**Background**

Teaching and analytical laboratories draw samples from many tubes, or collect fractions into them, hour after hour. Doing it by hand ties up a person and mixes up tubes. We sell laboratory equipment from a catalogue and want a benchtop autosampler and fraction collector, driven by a computer and piped to the customer's own pump. Customers install it and change its probe themselves, with hand tools.

**Goals**

- Serve 70 tubes of 50 ml, 28 mm outside and 100 mm tall. Full, they weigh 45 N together. They lift out in two lots that go back only the right way round.
- Serve at least 10 fixed transfer ports, and rinse the probe's outside after dips up to 75 mm deep.
- Travel at 250 mm/s in both level directions and 247 mm/s upright, with 0.3 kg of probe, fittings and tubing.
- Vertical stroke of at least 160 mm, for deeper vessels.
- Press the probe down with at least 8 N, for thin septa.
- Place the tip within 1 mm, and return to a place within 0.25 mm.

**Constraints**

- 400 units a year; parts and labour at most 1,500 dollars each.
- At most 650 mm wide, 600 mm deep with its leads, and 650 mm high under a shelf.
- At most 25 kg, without liquid.
- 230 V mains through an IEC 60320 C14 inlet, 75 W.
- Serial port on a 25-pole D-sub socket; probe tubing on a 1/4-28 fitting.
- A jammed axis pushes with at most 60 N.
- An external stop contact cuts motor power, and motion doesn't resume by itself.
- 250 ml spilled among the tubes is caught and can be carried away.
- Solvents and buffers drip near the probe.
- Electrical safety to IEC 61010-1.

# The design

## What the tubes ask for

Seventy holes of 29 mm, staggered at a pitch of 30.5 mm, make two racks of five columns by seven rows. The tube centres span 288 mm across and 198 mm deep. Ports and rinse well stand behind them, so the probe needs about 230 mm of depth.

Liquid and tubes weigh 45 N; the probe and its fittings weigh 3 N. That difference steers the layout.

## Move the probe, not the tubes

| Option | At the brief's limits | Verdict |
|---|---|---|
| Tray moves sideways | 384 tray + 288 travel = 672 mm, over 650 | out |
| Tray moves in depth, in front of the housing | 272 + 198 travel + 152 housing = 622 mm, over 600 | out |
| Portal over fixed tubes | needs a second X rail, kept in step with the first | dearer |
| Cantilever arm from a rear housing | one guided side, front open for racks | chosen |

The cantilever has to be stiff enough. Slider, tower and payload weigh about 0.64 kg, 330 mm ahead of the X shafts at worst. The two shafts stand 242 mm apart, so each takes 6.3 × 330 / 242 = 8.6 N. Over a free span of 503 mm, a 12 mm shaft bows 8.6 × 503³ / (48 × 200,000 × 1,018) = 0.11 mm. From this load alone, the arm's front drops 0.22 × 330 / 242 = 0.3 mm, mostly in height. With 8 mm shafts it would drop five times as far.

The arm is a hollow profile with 2 mm walls. Without its keel it has about 33,000 mm⁴. A 10 N push at the front bends it by 10 × 260³ / (3 × 69,000 × 33,000) = 0.03 mm. Twist comes on top, as the probe pushes beside the arm and long slots open its profile; it has to be worked out.

## Three belts and one motor type

A screw of 8 mm lead would have to turn at 1,875 rpm for 250 mm/s. A GT2 belt on 20 teeth moves 40 mm a turn and needs 375 rpm, where a stepper still has its torque. Y and Z use 16 teeth, 32 mm a turn. All three axes use the same NEMA 17 motor of 0.40 N m at 1.2 A, which serves the cost aim and leaves one spare to stock.

| Axis | Rated belt force | Torque needed | Torque at set current | Stall force |
|---|---|---|---|---|
| X | 20 N | 0.13 N m | 0.30 N m at 0.9 A | 47 N |
| Y | 20 N | 0.10 N m | 0.22 N m at 0.65 A | 43 N |
| Z | 16 N | 0.08 N m | 0.10 N m at 0.29 A | 19 N |

At full current Y would push 0.40 × 2π / 0.032 = 79 N, so the drivers' currents are what keeps a jam under 60 N. X moves about 3.3 kg; at 3 m/s² that takes 10 N and leaves 10 N for friction and cable.

X runs on three ball bushings, two on the upper shaft and one on the lower. Y runs on two bronze bushes on an 8 mm shaft, with a spring-loaded glide pin against roll. Z runs on a 5 mm rod.

## Lifting the probe without a motor on the tower

A motor on the tower would add 0.29 kg to a slider group of about 0.34 kg, and a moving cable along the arm. Instead the Z motor stays on the carriage and turns a 4 mm hexagonal rod along the arm. A pulley in the tower's base slides on that rod and drives the Z belt. The tower carries no motor lead, and comes off once the probe and the rod are out and two screws below are undone.

The stroke of 183 mm sets the tower's height; its top stands 537 mm above the bench. The probe is a 1.5 mm tube, led by an acetal guide beside the arm.

## Ports, rinse and spills

A bar with twelve tapped ports stands behind the racks. The rinse well on it is 85 mm deep below its weir. It washes 83 mm of the probe. A dip right to a tube's floor would wet nearly 100 mm, so dips have to stay shorter.

The racks stand in a one-piece tray. Its floor is about 351 × 255 mm. With the racks' 1.5 mm bottoms on it, 250 ml stands about 4 mm deep, below a rim 23.5 mm above the floor. A rim of 9.5 mm would do on the bench, but with the racks in, a tilt of 5 mm in 175 mm, under 2°, would bring the liquid over it. At 23.5 mm the liquid can gather in a wedge at one end, up to a slope of 23.5² / (2 × 4.1 × 351) = 0.19, about 11°. Toward a corner the tray bears less, a slope of √(23.5³ / (3 × 4.1 × 351 × 255)) = 0.11, about 6°. A rack has to be lifted 24 mm over this rim, which brings full tubes up to the arm, so the arm first goes over the other rack. Off-centre keys in the tray refuse a rack turned round. Tapered tabs and two hooks hold the tray where the probe reaches every tube.

## Pieces, materials and processes at 400 a year

| Pieces | Material | Process and what it asks |
|---|---|---|
| Base, housing | steel DC01, 2 and 1.5 mm | laser, bend, powder coat; inner bend radius of one thickness |
| Frame | steel DC01, 2 mm | laser, five bends, blackening |
| Arm, tower | aluminium 6063-T6 | extrusion, then milled slots; constant 2 mm walls |
| Carriage plate, blocks, slider, port bar | aluminium 6061-T6 | milling; seats and mounting faces in few set-ups |
| X shafts | hardened shaft steel | sawn ground stock, ends tapped M5 |
| Y shaft, Z rod | stainless steel 420 | sawn ground stock; they work over open tubes |
| Control rod, drive socket | stainless steel 303 | turning, broaching |
| Probe | stainless steel 316 | cut tube, ground tip |
| Holder, guide, rinse well | acetal | milling, turning |
| Racks | aluminium 5052-H32, 1.5 mm | laser, bend, rivet |
| Tray | PP | injection moulding; 2.5 mm walls with draft |
| Belt guards | PA12 | nylon powder printing |

The cost aim decides the housing: a moulded one needs a tool over half a metre wide, which 400 units a year would carry slowly. The tray is the only piece moulded to order, because it must be tight at every corner.

Steel also keeps the machine in place. At 20 kg and a friction of 0.5 the feet hold 98 N, against a 47 N stall.

## Bought parts, power and leads

Motors, encoders, belts, idlers, bushings, the 24 V supply, inlet, connectors and fan are catalogue parts. Ports and selectors sit on one strip at the rear.

A flat cable of 34 cores links the main board to the carriage. It stands on edge and rolls between a fixed wall and a backing, at a radius of (334 − 293) / 2 = 20.5 mm. The stop contact opens a relay and a transistor in series in the motor supply. The relay stays out until a reset. A second relay, on the main board, is held in only while the Z motor's driver is on; released, it shorts both of that motor's windings. Cover, sides, rear panel and connector strip each have an earth strap; floor and base share one.

## Building and servicing

1. Fit drive, supply and board to the frame, and bolt it through the housing floor to the base.
2. Build the carriage with its arm on the bench, hold it in the frame and push the X shafts through.
3. Fit the sides, slide the cover over the arm, and connect the leads through the open rear.
4. Screw the finished tower on from below. Feed the rod in until it clicks.
5. Fit probe, port bar, tray and racks.

The X belt is tensioned through a hole in the left side. Its lock screw is reached from the rear with the rear panel off, so the cover stays on. The probe comes out after one thumbscrew and its tubing nut. For installing, hex keys free the shipping screw and set the levelling foot.

## Check against the brief

| Target | Verdict |
|---|---|
| 70 tubes, two keyed lots | met; the front row lies only 1 mm inside Y travel. A full shelf sees 22.5 × 236 / 8 / (161 × 1.5² / 6) = 11 MPa and yields at 160 MPa |
| 10 ports | 12 tapped places in reach; the port fittings aren't included and still have to be chosen |
| Rinse | met, 83 mm against 75 mm; the well lies only 0.5 mm inside Y travel, but its bore leaves the probe 1.75 mm all round |
| Speeds with 0.3 kg | 375 to 469 rpm; to be tested under load |
| Stroke 160 mm | met, 183 mm |
| Thrust 8 N | 16 × 2/3 = 10.7 N if guide friction takes a third; to be tested |
| 1 mm and 0.25 mm | full steps are 0.16 and 0.20 mm. The guide leaves the probe 1.8 − 1.5 = 0.3 mm of play, over 0.25 mm by itself, so it needs a closer bore; then to be tested |
| 60 N in a jam | 47 N at most by torque; to be tested |
| Size | width met, about 555 mm with the side lead; height met, 537 mm, with 113 mm left for the probe's tubing. Depth is 460 mm without leads, which leaves 140 mm for plugs and cable bends; to be tested with the customer's plugs |
| 25 kg | about 20 kg with racks; to be weighed |
| 75 W | board fused at 2.5 A, 60 W; about 71 W from the mains at 85% efficiency. A fuse can pass more for long, so the loads have to be added up; to be tested |
| Inlet, serial port, tubing fitting | met: C14, 25-pole D-sub socket, 1/4-28 thread on the probe's hub |
| Stop contact | provided; to be tested |
| 250 ml spill | held by the tray, with about 19 mm of rim to spare; with the racks in, it bears a slow tilt of about 11° toward an end, but only about 6° toward a corner. Whether that is enough for walking, a carrying test has to show before the tray's mould is ordered and the machine released |
| Solvent drips | missed behind the slot, as power supply and boards have no splash covers; stainless steel, acetal and anodised aluminium at the probe, to be tested; the racks below are bare aluminium and need anodising |
| IEC 61010-1 | open until the splash covers are in; then to be tested |
| 1,500 dollars | not costed, which must come before release; sheet housing and shared motor serve it |
| Hour after hour | life of belts, bushes and flat cable isn't shown; needs an endurance run |

Weak spots, all still open:

- The housing's slot has no seal, so splashes can enter it. Before release, power supply, main board and the small board on the carriage, right behind the slot, need splash covers, and their cooling has to be tested with them. Still to be worked out are how ten leads enter the small board's cover, and how the main board's fits into the 10 mm that the passing Z motor leaves.
- Z has no brake. With the full 0.3 kg it could sink when power fails, or after a stop, onto a hand below, so a relay shorts the Z motor's windings whenever their power is cut. The probe can then only creep down, and can still be lifted by hand; how slowly it creeps is to be tested before release.
- The thin probe can bend if it lands on a rack's plate. I estimate that it bears 8 N there, so full thrust is allowed only with the tip held in a port or septum. Elsewhere the controller must stop Z at 6 N, which is still to be proven.
- Bushing play swings the long arm: 0.02 mm over the 53 mm between the upper blocks becomes 0.12 mm at the front. If returns suffer, the upper blocks need adjustable bushings, in slit bores that a screw closes on them.

The model doesn't yet have the splash covers, nor the parts on its boards, relays among them.

design.py (build123d, millimetres) builds the pieces and their assembly, and ends with product, the parts list, where each made piece names the folder of its shop programs. Its other words: bodies: what moves as one, the first standing still; joins: how the copies of a body hold; joints: a tree, each at 0 in the pose drawn; stops: copies that meet at the end of a range; couples: gears, screws, belts and cables; cables: drawn only; order: each copy with the way it comes from, and how far; show: about six seconds of the product at work; carries: the load of its use; yearly: how many are made in a year; spec: the ratings, loads, sizes and flows of such a product; drives: what moves each axis; tools: tool points with their payload. Part 1 of 4:

FILE: design.py
"""Benchtop XYZ sample changer: an arm moves a probe over racks of tubes."""

import math

from build123d import *


# ---------------------------------------------------------------- base and housing
WIDTH, DEPTH = 535, 437
THIN, THICK = 1.5, 2  # sheet gauges; a bend's inner radius is one thickness
FOOT_H, BASE_H = 15, 35
DECK = FOOT_H + BASE_H
BASE_RETURN = 36
FOOT_X, FOOT_Y = 22, 18
HOUSE_D, HOUSE_H = 152, 323
HOUSE_Y = DEPTH - HOUSE_D
BEVEL_Y, BEVEL_Z = 14, 22
BORDER, LIP, COVER_FLANGE = 15, 17, 21  # the cover's side returns, rear lip and bottom flange
SLOT_X, SLOT_Z = (75.5, 508.5), (216, 270)
LAMP_X, LAMP_CUT = 15.5, (7, 4.5)
REAR = HOUSE_D - 2 * THIN  # inner face of the rear panels
STRIP_H, SIDE_FLANGE, EDGE_X, LIP_X = 76, 18, 12, 35
SIDE_X, PANEL_X = THIN + 0.5, 4  # the side panels' outer faces, clear of the cover's returns after coating; the rear panels' ends
STRIP_FLANGE, STRIP_FLANGE_X = 12, 22
SIDE_CLIP, CLIP_SCREW, CLIP_LIFT, CLIP_T = (22, 250), 8, 3.6, 1.5  # holds the pale lead on the left side
LAMP_CLIPS_X, LAMP_CLIPS_Y = (22, 90, 195), (48, 100, 128)  # hold the lamp's pair under the cover's top
PAD, PAD_T, PAD_WAY = 12, 1, (4.6, 3)  # a self-adhesive clip, and the way under its finger
PANEL_Z, STRIP_Z, LIP_Z = (90, 186, 281), 38, HOUSE_H - 10
LOCK_Y, LOCK_Z, PLUG_D = 56, 164, 19  # the shipping screw's way in
STORE = (478, 111)  # and where it is kept
CLINCH_HOLE = {3: 4.2, 4: 5.4, 5: 6.4, 6: 8.7}  # self-clinching nuts and standoffs
COVER_BOLTS_X, COVER_BOLT_Y, KEY_HOLE = (60, WIDTH / 2, WIDTH - 60), 13, 10

# connector strip: x and z of each fitting
FAN, FAN_PITCH, FAN_HOLE, FAN_T = (404, 38), 32, 38, 10
INLET, INLET_CUT, INLET_DEPTH = (62, 38), (47.5, 27.5), 24  # IEC 60320 C14 module
INLET_TABS, TAB_L, BOOT_DEPTH, BOOT_WALL, BOOT_OUTLET = {"live": 8, "neutral": 16, "earth": -14}, 8, 46, 1.5, 41
PORTS = {25: (150, 38), 9: (208, 53), 15: (208, 24)}  # D-sub: serial, instrument bus, keypad
PORT_SHELL, PORT_PITCH = {9: 17, 15: 25.3, 25: 39}, {9: 25, 15: 33.3, 25: 47}
PORT_CUT, PORT_CUT_H = {9: 20.5, 15: 28.8, 25: 42.5}, 11.4  # IEC 60807 cut-outs for sockets behind the panel
SELECTORS, SELECTOR_CUT = ((305, 55), (355, 55)), 10  # unit address and baud rate
TERMINALS, TERMINAL_CUT, POLE = ((305, 26), (355, 26)), (40, 11), 3.81  # inputs with stop loop, and outputs

# ---------------------------------------------------------------- frame and X axis, all of it
FRAME_X, FRAME_FRONT, WEB, FRAME_FLANGE = 6, 37, 95, 26
FRAME_FOOT, FRAME_TOE, GUSSET_H = 22, 23, 140
FOOT_BAR, FOOT_BARS_X, FOOT_BAR_Y, FOOT_BAR_PITCH = (15, 64, 6), (18, WIDTH - 18), 57, 48
WEB_BOLTS_X, WEB_BOLT_Y = (24, 310, WIDTH - 24), 106
FRAME_H, WEB_H, WEB_LOW, WEB_GAP, SCREEN = 294, 217, 178, (232, 476), (108, 284)
CABLE_WAY, CABLE_WAY_W = 266, 48
SHAFT_D, SHAFT_Y, SHAFT_Z = 12, 77, (34, 276)
SHAFT_L = WIDTH - 2 * (SIDE_X + THIN)
SUPPORT_T, SUPPORT_W, SUPPORT_Z, SUPPORT_PITCH, SUPPORT_DROP = 8, 28, (-18, 10), 16, 13
X_BELT_Z, X_MOTOR_X, X_IDLER_X = 193, 503, 36
X_IDLER_SLOT, JACK_HOLE = (22, 28), 5
CARRIER_X, CARRIER_H, CARRIER_LEG, CARRIER_LOCK, SHIM_T = (-25, 6), 10, 6.5, -12, 0.5  # from the idler's axis
GUARD, GUARD_WALL, GUARD_FOOT, GUARD_SCREWS = (30, 25, 24.4), 2.2, (23, 3, 34), (12, 28)
X_SENSOR, SENSOR_GAP = (27, 272), 0.5  # its nuts set it to the upper left block, which passes 2.5 before them
BUFFER_Z, BUFFER_H = 215, 10  # the carriage presses a buffer in by 2 at full speed; it can go 3.5 before metal meets metal
SUPPLY, SUPPLY_SIZE, SUPPLY_PITCH = (100, 140), (99, 97, 30), 55
FRAME_EARTHS = {"mains": (22, 66), "supply": (62, 82), "strip": (130, 82), "left": (24, 100), "rear": (24, 140), "right": (505, 100), "base": (490, 60), "cover": (90, 250)}  # a stud for each wire
STRIP_EARTH, REAR_EARTH, BASE_EARTH, SIDE_EARTH_Z, COVER_EARTH_X, STUD_D, LUG_T = (104, 62), (90, LIP_Z), (470, 130), 138, 150, 4, 0.8
EARTH_NOTCH = (-24, 8), 5.5  # in the rear panel, about the stud on the cover's lip
BOARD, BOARD_SIZE, BOARD_POST = (357, 165), (246, 160), 25
BOARD_HOLES = [(x, z) for x in (-113, 0, 113) for z in (-74, 4)]
PCB = 1.6
MAIN_PLUGS = {"supply": (97, -80), "serial": (83, -80), "bus": (70, -80), "keypad": (56, -80), "address": (41, -80), "inputs": (19, -80), "baud": (-15, -80), "outputs": (-39, -80), "fan": (-62, -80),
              "X home": (123, -52), "lamp": (123, 20), "X motor": (-123, -25), "X encoder": (-123, -39), "carriage": (BOARD[0] - CABLE_WAY, -22)}  # where each lead meets the board

# the flat cable of 34 cores stands on edge, well above the lower shaft, and rolls in a level loop between a fixed wall and a backing on the carriage
FLAT_W, FLAT_T, FLAT_Z, FLAT_RISE_X = 43.2, 1, 86, 212
FLAT_CLAMP, FLAT_CLAMP_PITCH = (60, 10, 4), 52
FLOOR_CLAMP, WALL_CLAMP_X, PLATE_CLAMP_X = ((CABLE_WAY + FLAT_RISE_X) / 2, 58), 242, -58
CABLE_GUIDE_X, CABLE_GUIDE_Y, CABLE_WALL_H, CABLE_SHELF_X = (234, 486), (6, 40), 64, 252
CABLE_POSTS, CABLE_POST_H = [(262, 28), (478, 28)], 60  # their screws stand outside the loop's sweep
CABLE_SHELF_Z = THIN + CABLE_POST_H
BACKING_X, BACKING_LIP_X, BACKING_SCREWS_X = (-66, 26), -48, (-43, -18)  # from the control rod's axis
BACKING_LIP, BACKING_FLARE, FLARE_ANGLE = 9, 9, 30
FLAT_FREE = 275  # between the wall's clamp and the carriage's

# motors NEMA 17, belts of 2 mm pitch
MOTOR_W, MOTOR_L, MOTOR_PITCH, MOTOR_PILOT, MOTOR_SHAFT, MOTOR_D, MOTOR_FLAT = 42.3, 38, 31, 22, 24, 5, 2
ENCODER_H, ENCODER_PITCH, ENCODER_EAR = 11, 28, 2.5
BELT_PITCH, BELT_W, BELT_T, PITCH_LINE, GROOVE_D, GROOVE_DEPTH = 2, 6, 0.63, 0.254, 1.2, 0.75
GROOVE_FLARE, TIP_R = 15, 0.15  # the GT2 groove's flanks in degrees, and its tips
X_TEETH, TEETH = 20, 16
X_R, R = (round(n * BELT_PITCH / math.tau - PITCH_LINE, 2) for n in (X_TEETH, TEETH))  # over the tips
HUB_L, FACE_W, IDLER_W = 7.2, 7.2, 8.5
X_BELT_Y = WEB - 3.5 - HUB_L - FACE_W / 2
CARRIER_T = WEB - X_BELT_Y - IDLER_W / 2 - SHIM_T
CLAMP_L, CLAMP_T, CLAMP_HEEL, CLAMP_PITCH, CLAMP_OFF, CLAMP_BACK = 18, 2.5, 0.5, 9, 7.2, 11.3
GRIP_TEETH = [(k - 3.5) * BELT_PITCH for k in range(8)]  # grooves under a clamp, four for each end of the belt
GRIP_W, GRIP_RUN_OUT = BELT_W + 1.2, 4
TAKE_UP = 1.3  # how far the Y and Z idlers can be jacked out: more than one tooth of belt

X_RANGE, Y_RANGE, Z_RANGE = (-83, 267), (-112, 120), (-182, 1)

# ---------------------------------------------------------------- carriage and arm: x and z from the control rod's axis, y from the carriage plate's face
CARRIAGE = Vector(218, 336, 292)
PLATE_T, PLATE_X, PLATE_WAIST, PLATE_TAIL = 10, (-117, 32), -92, 20
SHAFTS = [DECK + z - CARRIAGE.Z for z in SHAFT_Z]
SHAFT_BACK = HOUSE_Y + SHAFT_Y - CARRIAGE.Y
BLOCK_L, BLOCK_H, BLOCK_BACK, BLOCK_PITCH, LEDGE, BLOCK_PLAY = 34, 44, 13, 33, 1, 0.6
BLOCKS = [(-97, SHAFTS[1]), (-44, SHAFTS[1]), (-72, SHAFTS[0])]
BUSHING_D, BUSHING_L = 21, 30  # LM12UU
POST_X, POST_H, POST_TOP = -69, 10, DECK + X_BELT_Z + X_R - CARRIAGE.Z
POST_BELT = HOUSE_Y + X_BELT_Y - CARRIAGE.Y - PLATE_T
JUNCTION, JUNCTION_SIZE, JUNCTION_POST = (-88, -34), (56, 94), 6
JUNCTION_HOLES = [(-23, 42), (-23, -42), (23, -42), (23, 18)]
CABLE_CLIP = 26.5, -36
ARM_CLIP, ARM_CLIP_ANGLE = (-40, -52.5), 135  # holds the pale lead on the arm, clear of the tower's travel
LEVEL_SOCKET_X, LEVEL_SWITCH_X, LEVEL_Y, LEVEL_Z = -50.5, -31, -40, 22.5  # above the arm, so that both always face the slot
LEVEL_SOCKET_D, LEVEL_SWITCH_D, FINE = 7, 5, 0.5  # their bushes' threads
SOCKET_WING, SOCKET_WING_H, SOCKET_FOOT_X, SOCKET_FOOT_L = -57, 12, (-27, -11), 31  # their bracket
JUNCTION_PLUGS = {"main": (0, -31), "Y motor": (17, -19), "Y encoder": (17, -9), "Y home": (19, 0), "valve in": (-19, -19), "valve out": (-19, -9), "Z motor": (-7, 40), "Z encoder": (-7, 30),
                  "level socket": (9, 39), "level switch": (19, 39)}

ARM_L, WALL = 348, 2
ARM_LEFT, ARM_RIGHT, ARM_STEP = -56, 20, -28
ARM_BOTTOM, ARM_TOP, ARM_HIGH = -14, 8.5, 13.5
KEEL_W, KEEL_RIGHT, KEEL_BOTTOM = 28, 11.5, -24.5
TOP_SLOT_W, TOP_SLOT = 16, (-329, -34)  # the slider meets its rubber stops before the tower reaches either end
SIDE_SLOT_Z, SIDE_SLOT_FRONT = (-20.7, -14.3), -302
Y_SHAFT, Y_SHAFT_D, Y_SEAT, Y_FRONT_SEAT = (-46, 4), 8, 20, 6
Y_BELT, Y_MOTOR_Y, Y_SENSOR_Y = (-36, -7.2), -22, -43.5
ROOT_L, ROOT_BOTTOM = 44, -23
SADDLE_L, SADDLE_Z, SADDLE_POST = 26, (-11.6, -6.8), (7, 17.3)
ROOT_BOLTS, ROOT_DOWELS = [(-39, 4), (-36, -15)], [(-44, -7), (-28, -3)]
ARM_SCREWS = [(-35.5, -37, ARM_HIGH), (-48, -15, ARM_HIGH), (12.5, -13, ARM_TOP)]
SOCKET_SCREWS = [(-22, -29, ARM_TOP), (-22, -15, ARM_TOP)]  # hold the arm and the socket bracket
END_L, ARCH_R, ARCH_Z, END_PLAY = 14, 9, -9, 0.2
Y_SHAFT_L = ARM_L - ROOT_L - END_L + Y_SEAT + Y_FRONT_SEAT
END_SCREWS = [(-22, ARM_BOTTOM), (0, KEEL_BOTTOM)]
PLATE_SCREWS, COVER_T = [(-49, -8.5), (-19, 2), (11, -8.5)], 2
HEX, ROD_L, ROD_PIN, ROD_PIN_L = 4, 332.4, 3.45, 10.4  # the control rod
ROD_NECK_D, ROD_NECK, ROD_CLICK = 3.2, (5.25, 16.5), 6  # from its rear end
ROD_GRIP_D, ROD_GRIP = 2.4, (1.2, 2.7)  # from its front end
ROD_FRONT, HEX_PLAY = 0.6, 0.05  # from the arm's end; across the flats
SOCKET_D, SOCKET_L, SOCKET_HEX, SOCKET_Y = 11, 28, 13, -2
PLUG_HEAD, PLUG_BODY, PLUG_L = (10, 1.5), 8, 10.5
NAIL_NOTCH = 11, 6, 3.5  # reach, width and depth

# ---------------------------------------------------------------- slider and tower: y from the tower's front face
TOWER = Vector(CARRIAGE.X, 128, CARRIAGE.Z)
BOSS_Y, BOSS_W, BRIDGE_Z, CHEEK_Z, CRADLE_Z, CRADLE_Y = (-11, 40.5), 14, (-2.7, 5.7), -11, (-17, -13), (9.5, 46)
Y_BUSH_D, Y_BUSH_L, Y_CLAMP_Y = 10, 12, -2
GLIDE_D, GLIDE_L, GLIDE_HEAD, GLIDE_X, GLIDE_Y, GLIDE_STEP = 4, 5, (5.5, 4.4), 14.6, 28, 10.5
PRELOAD_D, PRELOAD_L, PRELOAD_OUT, PRELOAD_PITCH = 4, 10, 1.25, 28  # spring plungers: the pin stands 2 out when free
UPPER_GLIDE, UPPER_GLIDE_L, UPPER_GLIDE_TIP, UPPER_GLIDE_PLAY = (14, 21), 12, (2.5, 1.2), 0.05  # set to each arm's roof
TOWER_SCREWS, TOWER_DOWELS, DOWEL_OUT = (13.5, 37.5), (21, 43), 4
PROBE_X, PROBE_Y, PROBE_L, PROBE_D, PROBE_BORE = 30.5, 29, 220.5, 1.5, 1.1
PROBE_TIP = 1.3, 1  # diameter and length of the cone ground on it
HUB_D, HUB_H, HUB_STEM, HUB_RELIEF = 6.35, 7, (4, 12), (2.2, 12)  # its head is a 1/4-28 UNF fluid fitting
NUT_D, NUT_Z = 8, (2, 18)
PROBE_FOOT_T, PROBE_FOOT_W, PROBE_FOOT_PITCH = 3, 10, 9
GUIDE_D, GUIDE_H, GUIDE_STEM, GUIDE_THREAD, WASHER_T = 9, 6, 7.5, 5, 0.6
GUIDE_BORE, GUIDE_LAND, GUIDE_RELIEF, GUIDE_RECESS = 1.8, 4, 2.4, (4, 3)
TOWER_W, TOWER_D, TOWER_Z, TOWER_L, CAP_T = 22.5, 33, 11, 232, 2
BEAM_W, BEAM_Y, SPIGOT, SPIGOT_PLAY = 15, (-6, 52), 10, 0.2  # arm and tower are precision profiles, EN 12020-2
TUBE_SCREW_Z, FRONT_SCREW_X, REAR_SCREW_X = 5.5, 4.5, -6.5
VALVE_BOLTS, VALVE_Z = (11, 25), 102
TOWER_CLIP_Z = 155  # on its back, for the level lead and the tubing
Z_BELT_Y, POCKET, CAP_SPIGOT, BUSH_SCREW_Y = 12, (12.6, 10.4), 1.2, -1.5
HEAD_Z, HEAD_H, HEAD_SEAT, HEAD_WINDOW = 235, 11, 6, (14.6, 9)  # the Z idler's axis is the head's middle
Z_BEARING, Z_BEARING_GAP, Z_HEX_L = (7, 11, 3), 11, 8  # MR117
Z_ROD_D, Z_ROD_Y, Z_SEAT, Z_WELL = 5, 25.5, 5, (8, 10)
Z_BUSH_D, Z_BUSH_L, Z_TOP_BUSH_L = 7, 20, 10  # the lower bush stands out of the slide, and dips into the well
Z_ROD_ENDS = TOWER_Z + SPIGOT - Z_WELL[1] - Z_SEAT, HEAD_Z - HEAD_H / 2 + HEAD_SEAT
Z_ROD_L = Z_ROD_ENDS[1] - Z_ROD_ENDS[0]
SLIDE_Z, SLIDE_H, SLIDE_SIDE, SLIDE_GLIDE_Y, SLIDE_GLIDE_Z, SLIDE_PRELOAD_Z = 217, (-12, 9.5), 3, 5.6, 3, -6
BRACKET_Y, BRACKET_T, BRACKET_H, BRACKET_TIP, THUMB_X = 20.5, 4, 13, 32, 23
BRACKET_ROOT, BRACKET_NECK, BRACKET_RELIEF = 8, 17, 2  # its underside steps up beside the tower
KEY_W, KEY_H, KEY_PLAY, KEY_X = 7, 1, 0.04, (-16.5, -4.4)  # the holder's key in the bracket's back
HOLDER_DROP, HOLDER_FRONT, HOLDER_LOW, HOLDER_NECK, HOLDER_STEP, HOLDER_CLAMP_Z = 29, -11, -18, 10, 1.5, -10

# ---------------------------------------------------------------- port bar, tray and racks
STANDOFF_X, STANDOFF_Z, STANDOFF_SIZE = (186, 521), 152, (13.5, 13, 55)
STANDOFF_FIRST, STANDOFF_PITCH = 7, 13.5
BAR_SIZE, BAR_HOLES, BAR_PITCH = (349, 12, 13), 12, 25
BAR_X, BAR_Z = sum(STANDOFF_X) / 2, STANDOFF_Z + STANDOFF_FIRST + 3 * STANDOFF_PITCH
WELL_X, WELL_SIZE, WELL_SCREW_Z, WELL_SCREWS, WELL_EAR = 245, (10, 9), -2.5, (-11, 27), 4
WELL_D, WELL_DEPTH, WEIR, WELL_HEAD, DRAIN_X, PORT_L = 5, 85, 6, 14, 12.5, 6  # the well's depth is taken below its weir
WELL_H = WEIR + WELL_DEPTH + PORT_L
TRAY_BRACKET_X, TRAY_BRACKET_Z, TRAY_BRACKET_SIZE = (133.5, 503.5), 26, (20, 6, 109)  # behind the tray's side rims
LUGS, LUG_H, LUG_D, TRAY_BRACKET_HOLES = (0, 83), 9, 11, (18.5, 100.5)
LUG_LIP, LUG_GROOVE = 1.8, 3
TRAY = Vector(sum(TRAY_BRACKET_X) / 2, 143.5, DECK)  # centred between its brackets and hooked to both, where the probe reaches every tube
TUB, TRAY_WALL, TRAY_FOOT, RIM_Z, RIM_SIDE, RIM_FRONT = (356, 260), 2.5, 4, 30, 14, 2  # hands go under the side rims; the probe's tip stays above them
RIB_PITCH, RIB_T, RIB_H, RIB_PLAY, DRAFT = 82, 2, 8.5, 0.4, 2
SIDE_RIB_Y, KEY_RIB, KEY_SLOT, KEY_RIB_Y = (-80, 80), 20, (24, 5), 69
BEARERS_Y, BEARER_H = (-112, 0, 112), 3  # ribs and middle feet under the floor
TAB, TAB_TAPER, TAB_PLAY = (16, 10.4), (5, 7.5), 0.4
HOOK_W, HOOK_TOOTH, HOOK_PLAY = 10, 1.6, 0.3
TAB_REACH = (TRAY_BRACKET_X[1] - TRAY_BRACKET_X[0] - TRAY_BRACKET_SIZE[0]) / 2 - TAB_PLAY
RACK, RACK_T, RACK_RETURN, RACK_FLANGE, RACK_GAP = (165, 239, 153.5), 1.5, 12, 15, 1
RACK_Y, RACK_LEVELS, RIVET_X, RIVET_DROP = 144.5, (0, 46, 66), 68.5, 8  # the last tubes stand 1.2 before the port bar
TUBE_D, TUBE_PITCH, TUBE_FIRST, COLUMNS, ROWS = 29, 30.5, 21, 5, 7

PITCH = {2.5: 0.45, 3: 0.5, 4: 0.7, 5: 0.8, 6: 1, HUB_D: 0.907}
PRESS = 0.02  # what a seat lies under a dowel
CLEAR = {2.5: 2.9, 3: 3.4, 4: 4.5, 5: 5.5}
UP, DOWN, LEFT, RIGHT, FRONT, BACK = (0, 0, 1), (0, 0, -1), (-1, 0, 0), (1, 0, 0), (0, -1, 0), (0, 1, 0)
LOW = (Align.CENTER, Align.CENTER, Align.MIN)


# ================================================================ features
def block(x, y, z, mode=Mode.ADD):
    """A box between two limits along each axis."""
    with Locations((min(x), min(y), min(z))):
        Box(*(abs(b - a) for a, b in (x, y, z)), align=Align.MIN, mode=mode)


def about(size, middle=0):
    return middle - size / 2, middle + size / 2


def square(pitch, x=0, y=0):
    return [(a, b) for a in about(pitch, x) for b in about(pitch, y)]


def disc(d, z, at=((0, 0),), mode=Mode.ADD):
    """Upright cylinders between two heights."""
    with Locations(*[(x, y, min(z)) for x, y in at]):
        Cylinder(d / 2, abs(z[1] - z[0]), align=LOW, mode=mode)


def outline(points, plane=Plane.XY, radius=0):
    """A closed sketch; a third number in a point is that corner's own radius."""
    with BuildSketch() as sketch:
        Polygon(*[p[:2] for p in points], align=None)
        for p in points:
            if r := (p[2] if len(p) > 2 else radius):
                fillet(sketch.vertices().sort_by_distance((*p[:2], 0))[0], r)
    return plane * sketch.sketch


def rounded(x, y, radius, plane=Plane.XY):
    return outline([(x[0], y[0]), (x[1], y[0]), (x[1], y[1]), (x[0], y[1])], plane, radius)


def prism(sketch, way, length, mode=Mode.ADD):
    extrude(sketch, length, dir=way, mode=mode)


def turned(profile, mode=Mode.ADD):
    """A body of revolution about z from (diameter, z) points."""
    return revolve(outline([(d / 2, z) for d, z in profile], Plane.XZ), Axis.Z, mode=mode)


def pin_profile(d, z, edge):
    return [(0, z[0]), (d - 2 * edge, z[0]), (d, z[0] + edge), (d, z[1] - edge), (d - 2 * edge, z[1]), (0, z[1])]


def mouth(d, kind, seat):
    """The lead-in of a hole that fits."""
    return d + 0.6 if kind in ("ream", "bore") and not seat else 0


def holes(points, way, d, depth, kind="drill", blind=False, seat=None, sink=0):
    """Holes that enter at the points. kind: drill, tap, ream, or bore (flat floor). seat: a counterbore's diameter and depth; sink: a countersink's diameter."""
    sink = sink or mouth(d, kind, seat)
    entry = [(seat[0], 0), (seat[0], seat[1]), (d, seat[1])] if seat else [(sink, 0), (d, (sink - d) / 2)] if sink else [(d, 0)]
    floor = [(d, depth), (0, depth)]
    if blind and kind != "bore":
        core, past = {"drill": (d, 0), "tap": (d - PITCH.get(d, 0), 2 * PITCH.get(d, 0)), "ream": (d - 0.2, 0.7)}[kind]
        floor = [(d, depth), *([(core, depth), (core, depth + past)] if past else []), (0, depth + past + 0.3 * core)]
    tool = turned([(0, 0), *entry, *floor], Mode.PRIVATE)
    with Locations(*[Plane(p, z_dir=way) for p in points]):
        add(tool, mode=Mode.SUBTRACT)


def pierce(points, way, d, thickness):
    """Round cut-outs in sheet."""
    with Locations(*[Plane(p, z_dir=way) for p in points]):
        Cylinder(d / 2, thickness, align=LOW, mode=Mode.SUBTRACT)


def grip(sketches, way, length):
    """Grooves that take a belt's teeth under its clamp, or a hook."""
    for sketch in sketches:
        prism(sketch, way, length, Mode.SUBTRACT)


def folded(points, t, plane):
    """The section of a folded sheet: the points run along its outside, with the metal on their left."""
    ways = [(Vector(b) - Vector(a)).normalized() for a, b in zip(points, points[1:])]
    normals = [Vector(-w.Y, w.X) for w in ways]
    shifts = [normals[0], *[(a + b) / (1 + a.dot(b)) for a, b in zip(normals, normals[1:])], normals[-1]]
    inner = [tuple(Vector(p) + s * t)[:2] for p, s in zip(points, shifts)]
    radii = [0, *[t] * (len(points) - 2), 0]
    return outline([(*p, 2 * r) for p, r in zip(points, radii)] + [(*p, r) for p, r in zip(inner, radii)][::-1], plane)


def at_x(x):
    """Sketch plane with y and z."""
    return Plane.YZ.offset(x)


def at_y(y):
    """Sketch plane with x and z."""
    return Plane.XZ.offset(-y)


def at_z(z):
    return Plane.XY.offset(z)


def lead_in(part, axis, end, size):
    """Chamfers the outline of the first (0) or last (-1) faces along an axis."""
    chamfer([e for f in part.faces().filter_by(axis).group_by(axis)[end] for e in f.outer_wire().edges()], size)


# ================================================================ base and housing
FEET = [(x, y) for y in (FOOT_Y, DEPTH - FOOT_Y) for x in (FOOT_X, WIDTH - FOOT_X)]
LEVELLER = FEET.pop(1)
COVER_BOLTS = [(x, COVER_BOLT_Y) for x in COVER_BOLTS_X]
WEB_BOLTS = [(x, WEB_BOLT_Y) for x in WEB_BOLTS_X]
FOOT_BOLTS = [(x, y) for x in FOOT_BARS_X for y in about(FOOT_BAR_PITCH, FOOT_BAR_Y)]
FRAME_BOLTS = WEB_BOLTS + FOOT_BOLTS
FLOOR_BOLTS = COVER_BOLTS + FRAME_BOLTS + CABLE_POSTS
FLOOR_CLAMP_SCREWS = [(FLOOR_CLAMP[0], y) for y in about(FLAT_CLAMP_PITCH, FLOOR_CLAMP[1])]
WALL_CLAMP_SCREWS = [(WALL_CLAMP_X, z) for z in about(FLAT_CLAMP_PITCH, FLAT_Z)]
SUPPORT_SCREWS = [(y, z - SUPPORT_DROP) for z in SHAFT_Z for y in about(SUPPORT_PITCH, SHAFT_Y)]
SIDE_CLIP_SCREW = SIDE_CLIP[0] + CLIP_SCREW, SIDE_CLIP[1]
GUARDS_X = X_MOTOR_X, sum(X_IDLER_SLOT) / 2 - CARRIER_LOCK
GUARD_BOLTS = [(x, X_BELT_Z - GUARD_SCREWS[1]) for middle in GUARDS_X for x in about(GUARD_SCREWS[0], middle)]
STANDOFF_SCREWS = [(x, STANDOFF_Z + STANDOFF_FIRST + k * STANDOFF_PITCH) for x in STANDOFF_X for k in (0, 2)]
BRACKET_SCREWS = [(x, TRAY_BRACKET_Z + z) for x in TRAY_BRACKET_X for z in TRAY_BRACKET_HOLES]
PANEL_SCREWS = [(x, z) for x in (EDGE_X, WIDTH - EDGE_X) for z in PANEL_Z]
STRIP_SCREWS = [(x, STRIP_Z) for x in (EDGE_X, WIDTH - EDGE_X)]
LIP_SCREWS = [(x, LIP_Z) for x in (LIP_X, WIDTH - LIP_X)]
JACK_SCREWS = [(x, z) for n, (middle, z) in PORTS.items() for x in about(PORT_PITCH[n], middle)]
BOARD_POSTS = [(BOARD[0] - x, BOARD[1] + z) for x, z in BOARD_HOLES]
BEVEL = Plane((LAMP_X, BEVEL_Y / 2, HOUSE_H - BEVEL_Z / 2), RIGHT, (0, -BEVEL_Z, BEVEL_Y))


def make_base():
    """A pan with its deck at z = 0. The side skirts turn in to carry the feet."""
    t, bend = THICK, 2 * THICK
    with BuildPart() as part:
        prism(folded([(WIDTH - BASE_RETURN, -BASE_H), (WIDTH, -BASE_H), (WIDTH, 0), (0, 0), (0, -BASE_H), (BASE_RETURN, -BASE_H)], t, at_y(bend)), BACK, DEPTH - 2 * bend)
        prism(folded([(DEPTH, -BASE_H), (DEPTH, 0), (0, 0), (0, -BASE_H)], t, at_x(bend)), RIGHT, WIDTH - 2 * bend)
        for y in ((0, t), (DEPTH - t, DEPTH)):  # the skirts close the corners
            block((0, WIDTH), y, (-BASE_H, -bend - 1))
        for y in ((t + 0.25, bend), (DEPTH - bend, DEPTH - t - 0.25)):
            for x in ((0, t), (WIDTH - t, WIDTH)):
                block(x, y, (-BASE_H + bend + 1, -bend - 1))
        pierce([(x, y, -BASE_H) for x, y in FEET], UP, CLINCH_HOLE[5], t)
        pierce([(*LEVELLER, -BASE_H)], UP, CLINCH_HOLE[6], t)
        pierce([(*LEVELLER, 0)], DOWN, 7, t)  # the key reaches the levelling foot from above
        pierce([(x, HOUSE_Y + y, 0) for x, y in FLOOR_BOLTS], DOWN, CLEAR[4], t)
        pierce([(x, HOUSE_Y + y, 0) for x, y in FLOOR_CLAMP_SCREWS], DOWN, CLINCH_HOLE[3], t)
        pierce([(BASE_EARTH[0], HOUSE_Y + BASE_EARTH[1], 0)], DOWN, STUD_D, t)
        pierce([(x, HOUSE_Y + y, -BASE_H) for x, y in FRAME_BOLTS if min(x, WIDTH - x) < BASE_RETURN], UP, KEY_HOLE, t)  # and the frame's screws from below
    return part.part


def make_housing_floor():
    """Its sills border the side panels, and meet the cover's returns in a mitre."""
    bend = 2 * THIN
    with BuildPart() as part:
        prism(folded([(0, BORDER), (0, 0), (WIDTH, 0), (WIDTH, BORDER)], THIN, at_y(bend)), BACK, HOUSE_D - bend)
        prism(outline([(bend, bend + 1), (BORDER - 1, BORDER), (bend, BORDER)], at_x(0)), RIGHT, WIDTH, Mode.SUBTRACT)
        pierce([(x, y, 0) for x, y in (*FLOOR_BOLTS, BASE_EARTH)], UP, CLEAR[4], THIN)
        pierce([(x, y, 0) for x, y in FLOOR_CLAMP_SCREWS], UP, CLEAR[3], THIN)
    return part.part


def make_cover():
    """Front, bevel and top in one sheet, with mitred returns at both ends."""
    t, bend = THIN, 2 * THIN
    path = [(0, t), (0, HOUSE_H - BEVEL_Z), (BEVEL_Y, HOUSE_H), (HOUSE_D, HOUSE_H)]
    slope = math.atan2(BEVEL_Y, BEVEL_Z)
    mitres = [1, math.tan(slope / 2), math.tan(math.pi / 4 - slope / 2), 0]
    with BuildPart() as part:
        prism(folded([(HOUSE_D, HOUSE_H - LIP), *path[::-1], (COVER_FLANGE, t)], t, at_x(bend)), RIGHT, WIDTH - 2 * bend)
        for y, z in (((bend, COVER_FLANGE), (t, 2 * t)), ((HOUSE_D - t, HOUSE_D), (HOUSE_H - LIP, HOUSE_H - bend))):
            for x in ((0, bend + 1), (WIDTH - bend - 1, WIDTH)):  # flange and lip pass between the side panels
                block(x, y, z, Mode.SUBTRACT)
        for a, b, first, last in zip(path, path[1:], mitres, mitres[1:]):
            along = Vector(0, b[0] - a[0], b[1] - a[1])
            face = Plane((0, *a), along, RIGHT)  # x along the edge, -y into the housing
            ends = ((bend + 1) * first + 0.15, along.length - ((bend + 1) * last + 0.15 if last else bend))
            for x, inward in ((0, 1), (WIDTH, -1)):
                section = Plane(face.from_local_coords((ends[0], 0, x)), (inward, 0, 0), along)
                rise = section.y_dir.dot(face.y_dir)
                points = [(bend + 1, 0), (0, 0), (0, -rise * (bend + 1))]
                prism(folded(points if rise > 0 else points[::-1], t, section), along.normalized(), ends[1] - ends[0])
            for x in (0, WIDTH - t):
                prism(outline([(ends[0], -bend), (ends[0], -bend - 1), (ends[0] + (BORDER - bend - 1) * first, -BORDER), (ends[1] - (BORDER - bend - 1) * last, -BORDER),
                               (ends[1], -bend - 1), (ends[1], -bend)], face.offset(x)), RIGHT, t)
        prism(rounded(SLOT_X, SLOT_Z, 0.8, at_y(0)), BACK, t, Mode.SUBTRACT)
        prism(rounded(about(LAMP_CUT[0]), about(LAMP_CUT[1]), 0, BEVEL), -BEVEL.z_dir, t, Mode.SUBTRACT)
        pierce([(x, 0, z) for x, z in STANDOFF_SCREWS], BACK, CLINCH_HOLE[4], t)
        pierce([(x, 0, z) for x, z in BRACKET_SCREWS], BACK, CLINCH_HOLE[3], t)
        pierce([(x, y, t) for x, y in COVER_BOLTS], UP, CLINCH_HOLE[4], t)
        pierce([(COVER_EARTH_X, HOUSE_D, LIP_Z)], FRONT, STUD_D, t)
        pierce([(x, HOUSE_D, z) for x, z in LIP_SCREWS], FRONT, CLEAR[4], t)
    return part.part


def side_panel(hand):
    """Lies inside the cover's returns, outer face at x = 0. hand: 1 left, -1 right."""
    t, inset = THIN, 2 * THIN + 0.3
    top, flange_top = HOUSE_H - inset, HOUSE_H - LIP - 2
    with BuildPart() as part:
        prism(folded([(SIDE_FLANGE, REAR), (0, REAR), (0, inset)], t, at_z(inset)), UP, flange_top - 1 - inset)
        block((0, t), (inset, REAR - 2 * t), (flange_top - 1, top))
        block((0, t), (REAR - 2 * t, REAR), (flange_top + 1, top))
        prism(outline([(inset, top), (inset, top - BEVEL_Z + 1), (inset + BEVEL_Y - 0.5, top)], at_x(0)), RIGHT, t, Mode.SUBTRACT)
        pierce([(0, SHAFT_Y, z) for z in SHAFT_Z], RIGHT, CLEAR[5], t)
        pierce([(EDGE_X - SIDE_X, REAR, z) for z in (STRIP_Z, *PANEL_Z)], FRONT, CLINCH_HOLE[4], t)
        pierce([(EDGE_X - SIDE_X, REAR, SIDE_EARTH_Z)], FRONT, STUD_D, t)
        if hand > 0:
            pierce([(0, X_BELT_Y, X_BELT_Z)], RIGHT, JACK_HOLE, t)  # the key reaches the X belt's jack screw
            pierce([(0, *SIDE_CLIP_SCREW)], RIGHT, CLINCH_HOLE[3], t)
        else:
            pierce([(0, LOCK_Y, LOCK_Z)], RIGHT, PLUG_D, t)
            mirror(about=Plane.YZ, mode=Mode.REPLACE)
    return part.part


def make_left_side():
    return side_panel(1)


def make_right_side():
    return side_panel(-1)


def make_rear_panel():
    """Its top edge tucks under the cover's lip, which hides the notch for the cover's earth."""
    sides, depth = EARTH_NOTCH
    with BuildPart() as part:
        prism(rounded((PANEL_X, WIDTH - PANEL_X), (STRIP_H + 0.5, HOUSE_H - 2 * THIN - 0.3), 1, at_y(0)), BACK, THIN)
        prism(rounded([COVER_EARTH_X + x for x in sides], (LIP_Z - depth, HOUSE_H), 2, at_y(0)), BACK, THIN, Mode.SUBTRACT)
        pierce([(x, 0, z) for x, z in PANEL_SCREWS], BACK, CLEAR[4], THIN)
        pierce([(x, 0, z) for x, z in LIP_SCREWS], BACK, CLINCH_HOLE[4], THIN)
        pierce([(STORE[0], 0, STORE[1])], BACK, CLINCH_HOLE[5], THIN)
        pierce([(REAR_EARTH[0], 0, REAR_EARTH[1])], BACK, STUD_D, THIN)
    return part.part


def d_shape(width, height, plane, radius=2):
    """The outline of a D-sub shell; the width is taken over its rounded corners."""
    lean = math.radians(10)
    top = width / 2 + radius * (math.tan(math.pi / 4 + lean / 2) - 1)
    bottom = top - height * math.tan(lean)
    return outline([(-bottom, -height / 2), (bottom, -height / 2), (top, height / 2), (-top, height / 2)], plane, radius)


def make_connector_strip():
    """A channel: its two flanges bear the push of the plugs."""
    t, low, toe = THIN, THIN + 0.5, THIN - STRIP_FLANGE
    with BuildPart() as part:
        prism(folded([(toe, low), (t, low), (t, STRIP_H), (toe, STRIP_H)], t, at_x(STRIP_FLANGE_X)), RIGHT, WIDTH - 2 * STRIP_FLANGE_X)
        block((PANEL_X, WIDTH - PANEL_X), (0, t), (low + 2 * t + 1, STRIP_H - 2 * t - 1))
        for x in ((PANEL_X, STRIP_FLANGE_X - t), (WIDTH - STRIP_FLANGE_X + t, WIDTH - PANEL_X)):
            prism(rounded(x, (low, STRIP_H), 1, at_y(0)), BACK, t)
        pierce([(x, 0, z) for x, z in STRIP_SCREWS], BACK, CLEAR[4], THIN)
        pierce([(FAN[0], 0, FAN[1])], BACK, FAN_HOLE, THIN)
        pierce([(x, 0, z) for x, z in square(FAN_PITCH, *FAN) + JACK_SCREWS], BACK, CLEAR[3], THIN)
        pierce([(x, 0, z) for x, z in SELECTORS], BACK, SELECTOR_CUT, THIN)
        pierce([(STRIP_EARTH[0], 0, STRIP_EARTH[1])], BACK, STUD_D, THIN)
        for (x, z), (w, h) in ((INLET, INLET_CUT), *[(p, TERMINAL_CUT) for p in TERMINALS]):
            block(about(w, x), (0, THIN), about(h, z), Mode.SUBTRACT)
        for pins, (x, z) in PORTS.items():
            prism(d_shape(PORT_CUT[pins], PORT_CUT_H, Plane((x, 0, z), RIGHT, FRONT)), BACK, THIN, Mode.SUBTRACT)
    return part.part


# ================================================================ frame and X axis
def make_frame():
    """A web with two ends that carry the X shafts' supports, and three flanges to stand on."""
    t, bend, left, right = THICK, 2 * THICK, FRAME_X, WIDTH - FRAME_X
    low = THIN + bend
    with BuildPart() as part:
        prism(folded([(right, FRAME_FRONT), (right, WEB + t), (left, WEB + t), (left, FRAME_FRONT)], t, at_z(low + 2)), UP, WEB_H - low - 2)
        prism(folded([(WEB, low + 4), (WEB, THIN), (WEB + FRAME_FLANGE, THIN)], t, at_x(left + bend + 2)), RIGHT, right - left - 2 * bend - 4)
        for foot in ([(left, low + 4), (left, THIN), (left + FRAME_FOOT, THIN)], [(right - FRAME_FOOT, THIN), (right, THIN), (right, low + 4)]):
            prism(folded(foot, t, at_y(FRAME_TOE)), BACK, WEB - bend - FRAME_TOE)
        for x in (left, right - t):
            prism(outline([(FRAME_FRONT, WEB_H), (WEB - t, WEB_H), (WEB - t, FRAME_H, 5), (SHAFT_Y - 20, FRAME_H, 5), (FRAME_FRONT, WEB_H + 15, 5)], at_x(x)), RIGHT, t)
            prism(outline([(FRAME_TOE, low + 2), (FRAME_FRONT, low + 2), (FRAME_FRONT, GUSSET_H), (FRAME_TOE, low + 15)], at_x(x)), RIGHT, t)
            pierce([(x, SHAFT_Y, z) for z in SHAFT_Z], RIGHT, SHAFT_D + 1, t)
            pierce([(x, y, z) for y, z in SUPPORT_SCREWS], RIGHT, CLEAR[3], t)
        pierce([(left, X_BELT_Y, X_BELT_Z)], RIGHT, CLEAR[4], t)
        prism(rounded((left + bend + 2, SCREEN[0]), (WEB_LOW, SCREEN[1]), 6, at_y(WEB)), BACK, t)  # screens the supply from the slot
        pierce([(right - t, LOCK_Y, LOCK_Z)], RIGHT, CLEAR[5], t)
        prism(rounded(WEB_GAP, (WEB_LOW, FRAME_H), 6, at_y(WEB)), BACK, t, Mode.SUBTRACT)
        prism(rounded(about(CABLE_WAY_W, CABLE_WAY), (-10, low + 6), 3, at_y(WEB)), BACK, FRAME_FLANGE, Mode.SUBTRACT)
        for x in ((85, 215), (285, 455)):  # air and leads pass here
            prism(rounded(x, (25, 72), 8, at_y(WEB)), BACK, t, Mode.SUBTRACT)
        pierce([(X_MOTOR_X, WEB, X_BELT_Z)], BACK, MOTOR_PILOT + 0.3, t)
        pierce([(x, WEB, z) for x, z in square(MOTOR_PITCH, X_MOTOR_X, X_BELT_Z) + [(x, SUPPLY[1]) for x in about(SUPPLY_PITCH, SUPPLY[0])]], BACK, CLEAR[3], t)
        prism(rounded((X_IDLER_SLOT[0] - CLEAR[5] / 2, X_IDLER_SLOT[1] + CLEAR[5] / 2), about(CLEAR[5], X_BELT_Z), 2.7, at_y(WEB)), BACK, t, Mode.SUBTRACT)  # for the idler carrier's lock screw
        pierce([(x, WEB, z) for x, z in BOARD_POSTS + GUARD_BOLTS], BACK, CLINCH_HOLE[3], t)
        pierce([(x, WEB, z) for x, z in FRAME_EARTHS.values()], BACK, STUD_D, t)
        pierce([(x, y, THIN) for x, y in WEB_BOLTS], UP, CLINCH_HOLE[4], t)
        pierce([(x, y, THIN) for x, y in FOOT_BOLTS], UP, CLEAR[4], t)
        pierce([(X_SENSOR[0], WEB, X_SENSOR[1])], BACK, 5.2, t)
    return part.part


def make_foot_bar():
    """Clamps a foot of the frame right up to its bend."""
    w, length, h = FOOT_BAR
    with BuildPart() as part:
        block(about(w), about(length), (0, h))
        holes([(0, y, 0) for y in about(FOOT_BAR_PITCH)], UP, 4, h, "tap")
    return part.part


def make_shaft_support():
    """Screwed to the frame's end; a set screw locks the X shaft, which runs along x, in its reamed seat."""
    half = SUPPORT_T / 2
    with BuildPart() as part:
        prism(rounded(about(SUPPORT_W), SUPPORT_Z, 2, at_x(-half)), RIGHT, SUPPORT_T)
        holes([(half, 0, 0)], LEFT, SHAFT_D + 0.02, SUPPORT_T, "ream")
        holes([(half, y, -SUPPORT_DROP) for y in about(SUPPORT_PITCH)], LEFT, 3, SUPPORT_T, "tap")
        holes([(0, -SUPPORT_W / 2, 0)], BACK, 4, (SUPPORT_W - SHAFT_D) / 2 + 1, "tap")
    return part.part


def make_idler_carrier():
    """Slides on the web with the X idler. A jack screw draws its leg to the frame's end, in line with the belt, and a screw from behind locks it."""
    (left, right), jack = CARRIER_X, X_BELT_Y - WEB
    leg, tip = left + CARRIER_LEG, jack - 4.5
    with BuildPart() as part:
        prism(outline([(left, 0, 2), (left, tip), (leg, tip), (leg, -CARRIER_T, 3.1), (right, -CARRIER_T), (right, 0)], at_z(-CARRIER_H / 2), 0.5), UP, CARRIER_H)
        holes([(x, 0, 0) for x in (CARRIER_LOCK, 0)], FRONT, 5, CARRIER_T, "tap")
        holes([(left, jack, 0)], RIGHT, 4, CARRIER_LEG, "tap")
    return part.part

def make_cable_guide():
    """The flat cable's loop rolls along its wall and over its shelf."""
    (left, right), (front, back), (low, high), t = CABLE_GUIDE_X, CABLE_GUIDE_Y, about(CABLE_WALL_H, FLAT_Z), THIN
    with BuildPart() as part:
        prism(folded([(front, high), (front, CABLE_SHELF_Z), (back, CABLE_SHELF_Z)], t, at_x(CABLE_SHELF_X)), RIGHT, right - CABLE_SHELF_X)
        block((CABLE_SHELF_X - 2 * t, CABLE_SHELF_X), (front, front + t), (CABLE_SHELF_Z + 2 * t + 1, high))
        prism(rounded((left, CABLE_SHELF_X - t), (low, high), 1, at_y(front)), BACK, t)
        pierce([(x, front, z) for x, z in WALL_CLAMP_SCREWS], BACK, CLINCH_HOLE[3], t)
        pierce([(x, y, CABLE_SHELF_Z) for x, y in CABLE_POSTS], UP, CLEAR[4], t)
    return part.part


BACKING_CLAMP_SCREWS = [(PLATE_CLAMP_X, z) for z in about(FLAT_CLAMP_PITCH)]
BACKING_SCREWS = [(x, FLAT_CLAMP_PITCH / 2) for x in BACKING_SCREWS_X]


def make_cable_backing():
    """The loop's second wall, on the carriage plate. The flat cable lies about z = 0, over its lip, and leaves it by a flared end."""
    (left, right), (low, high), shelf, t = BACKING_X, about(CABLE_WALL_H), CABLE_SHELF_Z - FLAT_Z, THIN
    flare, above = math.radians(FLARE_ANGLE), shelf + 2 * t + 1
    with BuildPart() as part:
        prism(folded([(BACKING_LIP_X - 2 * t, -t), (right, -t), (right + BACKING_FLARE * math.cos(flare), BACKING_FLARE * math.sin(flare) - t)], t, at_z(above)), UP, high - above)
        prism(folded([(-BACKING_LIP, shelf), (0, shelf), (0, high)], t, at_x(BACKING_LIP_X)), RIGHT, right - 2 * t - BACKING_LIP_X)
        prism(rounded((left, BACKING_LIP_X - t), (low, high), 1, at_y(0)), FRONT, t)
        pierce([(x, 0, z) for x, z in BACKING_CLAMP_SCREWS + BACKING_SCREWS], FRONT, CLEAR[3], t)
    return part.part


def make_belt_guard():
    """Shuts in the nip of the X pulley or idler, about whose axis it lies."""
    (w, d, h), t = GUARD, GUARD_WALL
    foot_w, foot_t, foot_l = GUARD_FOOT
    with BuildPart() as part:
        prism(rounded(about(w), about(h), 3, at_y(0)), FRONT, d)
        prism(rounded(about(foot_w), (-foot_l, 0), 3, at_y(0)), FRONT, foot_t)
        prism(rounded(about(w - 2 * t), about(h - 2 * t), 1, at_y(0)), FRONT, d - t, Mode.SUBTRACT)
        for z in about(2 * X_R + BELT_T):
            block(about(w), (X_BELT_Y - WEB - BELT_W / 2 - 1.5, 0), about(3.5, z), Mode.SUBTRACT)
        block((-w / 2, 0), (-CARRIER_T - 0.5, 0), about(CARRIER_H + 1), Mode.SUBTRACT)  # the idler carrier passes here
        pierce([(x, 0, -GUARD_SCREWS[1]) for x in about(GUARD_SCREWS[0])], FRONT, CLEAR[3] + 0.2, foot_t)
    return part.part


def make_x_shaft():
    with BuildPart() as part:
        turned(pin_profile(SHAFT_D, (0, SHAFT_L), 0.8))
        holes([(0, 0, 0)], UP, 5, 12, "tap", blind=True)
        holes([(0, 0, SHAFT_L)], DOWN, 5, 12, "tap", blind=True)
    return part.part


JUNCTION_POSTS = [(JUNCTION[0] + x, JUNCTION[1] + z) for x, z in JUNCTION_HOLES]
BLOCK_SCREWS = [(x, z) for x, middle in BLOCKS for z in about(BLOCK_PITCH, middle)]
POST_SCREWS = [(x, POST_TOP - POST_H / 2) for x in about(CLAMP_PITCH, POST_X)]
PLATE_CLAMP_Z = DECK + FLAT_Z - CARRIAGE.Z
CABLE_SCREWS = [*[(x, PLATE_CLAMP_Z + z) for x, z in BACKING_CLAMP_SCREWS + BACKING_SCREWS], (CABLE_CLIP[0] - CLIP_SCREW, CABLE_CLIP[1])]


def carriage_outline(plane):
    top, bottom = SHAFTS[1] + BLOCK_H / 2, SHAFTS[0] - BLOCK_H / 2
    tail = about(2 * PLATE_TAIL, BLOCKS[2][0])
    return outline([(PLATE_X[0], top), (PLATE_X[0], PLATE_WAIST), (tail[0], bottom + BLOCK_H + 10), (tail[0], bottom), (tail[1], bottom), (tail[1], bottom + BLOCK_H + 10),
                    (PLATE_X[1], PLATE_WAIST), (PLATE_X[1], 24), (-10, top)], plane, 5)


def make_carriage_plate():
    """Carries the arm in front and the bearing blocks behind: the upper two against a ledge, the lower one set to its shaft."""
    with BuildPart() as part:
        prism(carriage_outline(at_y(0)), BACK, PLATE_T)
        prism(rounded((2 * PLATE_X[0], -MOTOR_W / 2), (SHAFTS[1] - BLOCK_H / 2, SHAFTS[1] + BLOCK_H), 4.5, at_y(PLATE_T)), FRONT, LEDGE, Mode.SUBTRACT)
        block(PLATE_X, (PLATE_T - LEDGE, PLATE_T), about(BLOCK_H + BLOCK_PLAY, SHAFTS[0]), Mode.SUBTRACT)
        holes([(0, PLATE_T, 0)], FRONT, SOCKET_D + 2, PLATE_T)
        holes([(0, PLATE_T, 0)], FRONT, MOTOR_PILOT + 0.05, 2.3, "bore")
        holes([(x, 0, z) for x, z in square(MOTOR_PITCH) + POST_SCREWS], BACK, CLEAR[3], PLATE_T, seat=(6, 4))
        holes([(x, 0, z) for x, z in BLOCK_SCREWS], BACK, CLEAR[4], PLATE_T, seat=(8, 4.5))
        holes([(x, 0, z) for x, z in ROOT_BOLTS], BACK, CLEAR[5], PLATE_T)
        holes([(x, 0, z) for x, z in ROOT_DOWELS], BACK, 3.03, PLATE_T, "ream")
        holes([(x, 0, z) for x, z in JUNCTION_POSTS + CABLE_SCREWS], BACK, 3, PLATE_T, "tap")
        holes([(PLATE_X[1], PLATE_T / 2, DECK + LOCK_Z - CARRIAGE.Z)], LEFT, 5, 22, "tap", blind=True)  # for the shipping screw
    return part.part


def make_bearing_block():
    """Holds one ball bushing against a shoulder, in retaining compound."""
    front, half, corner = PLATE_T - LEDGE - SHAFT_BACK, BLOCK_H / 2, 12
    with BuildPart() as part:
        prism(outline([(front, -half), (BLOCK_BACK - corner, -half), (BLOCK_BACK, corner - half), (BLOCK_BACK, half - corner), (BLOCK_BACK - corner, half), (front, half)], at_x(-BLOCK_L / 2), 1), RIGHT, BLOCK_L)
        holes([(BLOCK_L / 2 - BUSHING_L, 0, 0)], LEFT, SHAFT_D + 2, BLOCK_L - BUSHING_L)
        holes([(BLOCK_L / 2, 0, 0)], LEFT, BUSHING_D + 0.03, BUSHING_L, "bore")
        holes([(0, front, z) for z in about(BLOCK_PITCH)], BACK, 4, 10, "tap", blind=True)
    return part.part


def make_belt_post():
    """Reaches from the carriage plate through the X belt's loop, so that the clamp's screws stand behind the upper shaft."""
    with BuildPart() as part:
        prism(rounded(about(CLAMP_L), (0, POST_BELT + CLAMP_BACK), 1), DOWN, POST_H)
        grip([rounded(about(GROOVE_D, x), about(GRIP_W, POST_BELT), 0.5) for x in GRIP_TEETH], DOWN, GROOVE_DEPTH)
        holes([(x, POST_BELT + CLAMP_OFF, 0) for x in about(CLAMP_PITCH)], DOWN, 3, POST_H, "tap")
        holes([(x, 0, -POST_H / 2) for x in about(CLAMP_PITCH)], BACK, 3, 7.5, "tap", blind=True)
    return part.part


def make_belt_clamp():
    """Stands on its heel at z = 0 and keeps the belt, which runs along x, in its grooves."""
    edge, top = BELT_W / 2 + 0.2, CLAMP_HEEL + CLAMP_T
    with BuildPart() as part:
        prism(rounded(about(CLAMP_L), (-edge, CLAMP_BACK), 1), UP, top)
        block(about(CLAMP_L), (-edge, edge + 0.3), (0, CLAMP_HEEL), Mode.SUBTRACT)
        holes([(x, CLAMP_OFF, top) for x in about(CLAMP_PITCH)], DOWN, CLEAR[3], top, sink=6.7)
    return part.part


# ================================================================ arm
def arm_outline(plane, inset=0):
    """The arm's section, or what lies so far inside it."""
    with BuildSketch() as sketch:
        add(outline([(ARM_LEFT, ARM_BOTTOM), (-KEEL_W / 2, ARM_BOTTOM), (-KEEL_W / 2, KEEL_BOTTOM), (KEEL_RIGHT, KEEL_BOTTOM), (KEEL_W / 2, ARM_BOTTOM), (ARM_RIGHT, ARM_BOTTOM),
                     (ARM_RIGHT, ARM_TOP), (ARM_STEP, ARM_TOP), (ARM_STEP, ARM_HIGH), (ARM_LEFT, ARM_HIGH)]))
        if inset:
            offset(amount=-inset)
        fillet([v for v in sketch.vertices() if all(e.geom_type == GeomType.LINE for e in sketch.edges() if e.distance_to(v) < 1e-4)], 1 if inset > WALL else 0.6)
    return plane * sketch.sketch


ACCESS_Y = [TOWER.Y - CARRIAGE.Y + y + shift for shift in (Y_RANGE[0], 0) for y in TOWER_SCREWS]
GLIDE_ACCESS = UPPER_GLIDE[0], TOWER.Y - CARRIAGE.Y + Y_RANGE[0] + UPPER_GLIDE[1], ARM_BOTTOM - 1
ARM_CLIP_TURN = Rot(0, 0, ARM_CLIP_ANGLE)
ARM_CLIP_PLACE = Pos(*ARM_CLIP, ARM_HIGH) * ARM_CLIP_TURN


def make_arm():
    """A hollow extrusion, with slots for the tower and the probe foot."""
    with BuildPart() as part:
        prism(arm_outline(at_y(0)), FRONT, ARM_L)
        prism(arm_outline(at_y(0), WALL), FRONT, ARM_L, Mode.SUBTRACT)
        prism(rounded(about(TOP_SLOT_W), TOP_SLOT, 2.1, at_z(ARM_TOP)), DOWN, WALL, Mode.SUBTRACT)
        prism(rounded((SIDE_SLOT_FRONT, 10), SIDE_SLOT_Z, 3, at_x(ARM_RIGHT)), LEFT, ARM_RIGHT - KEEL_RIGHT + WALL, Mode.SUBTRACT)
        prism(rounded((ARM_LEFT + WALL, -KEEL_W / 2), (-ROOT_L - 3.5, 10), 3, at_z(ARM_BOTTOM - 1)), UP, WALL + 2, Mode.SUBTRACT)  # room for the root
        holes(ARM_SCREWS + SOCKET_SCREWS, DOWN, CLEAR[4], WALL)
        holes([tuple((ARM_CLIP_PLACE * Pos(-CLIP_SCREW, 0, 0)).position)], DOWN, 3, WALL, "tap")
        for x, z in END_SCREWS:  # slots, as the end block takes up the belt
            prism(rounded(about(CLEAR[3], x), about(CLEAR[3] + TAKE_UP, (END_L - TAKE_UP) / 2 - ARM_L), 1.65, at_z(z)), UP, WALL, Mode.SUBTRACT)
        holes([(0, y, KEEL_BOTTOM) for y in ACCESS_Y], UP, 7, WALL)  # the tower's screws go in here
        holes([(0, Y_SENSOR_Y, KEEL_BOTTOM)], UP, 5.2, WALL)
        holes([GLIDE_ACCESS], UP, 3, ARM_BOTTOM + WALL - GLIDE_ACCESS[2])  # the key reaches the upper glide here, ahead of the glide pin's track
    return part.part


def make_socket_bracket():
    """Stands on the arm's root, and holds the level socket and its switch in a wing over the arm's high side."""
    (left, right), (low, high), t = SOCKET_FOOT_X, about(SOCKET_WING_H, LEVEL_Z), THIN
    with BuildPart() as part:
        prism(folded([(LEVEL_Y, low + 2), (LEVEL_Y, ARM_TOP), (LEVEL_Y + SOCKET_FOOT_L, ARM_TOP)], t, at_x(left)), RIGHT, right - left)
        prism(rounded((SOCKET_WING, right), (low, high), 1.5, at_y(LEVEL_Y)), BACK, t)
        pierce(SOCKET_SCREWS, UP, CLEAR[4], t)
        for x, d in ((LEVEL_SOCKET_X, LEVEL_SOCKET_D), (LEVEL_SWITCH_X, LEVEL_SWITCH_D)):
            pierce([(x, LEVEL_Y, LEVEL_Z)], BACK, d + 0.2, t)
    return part.part
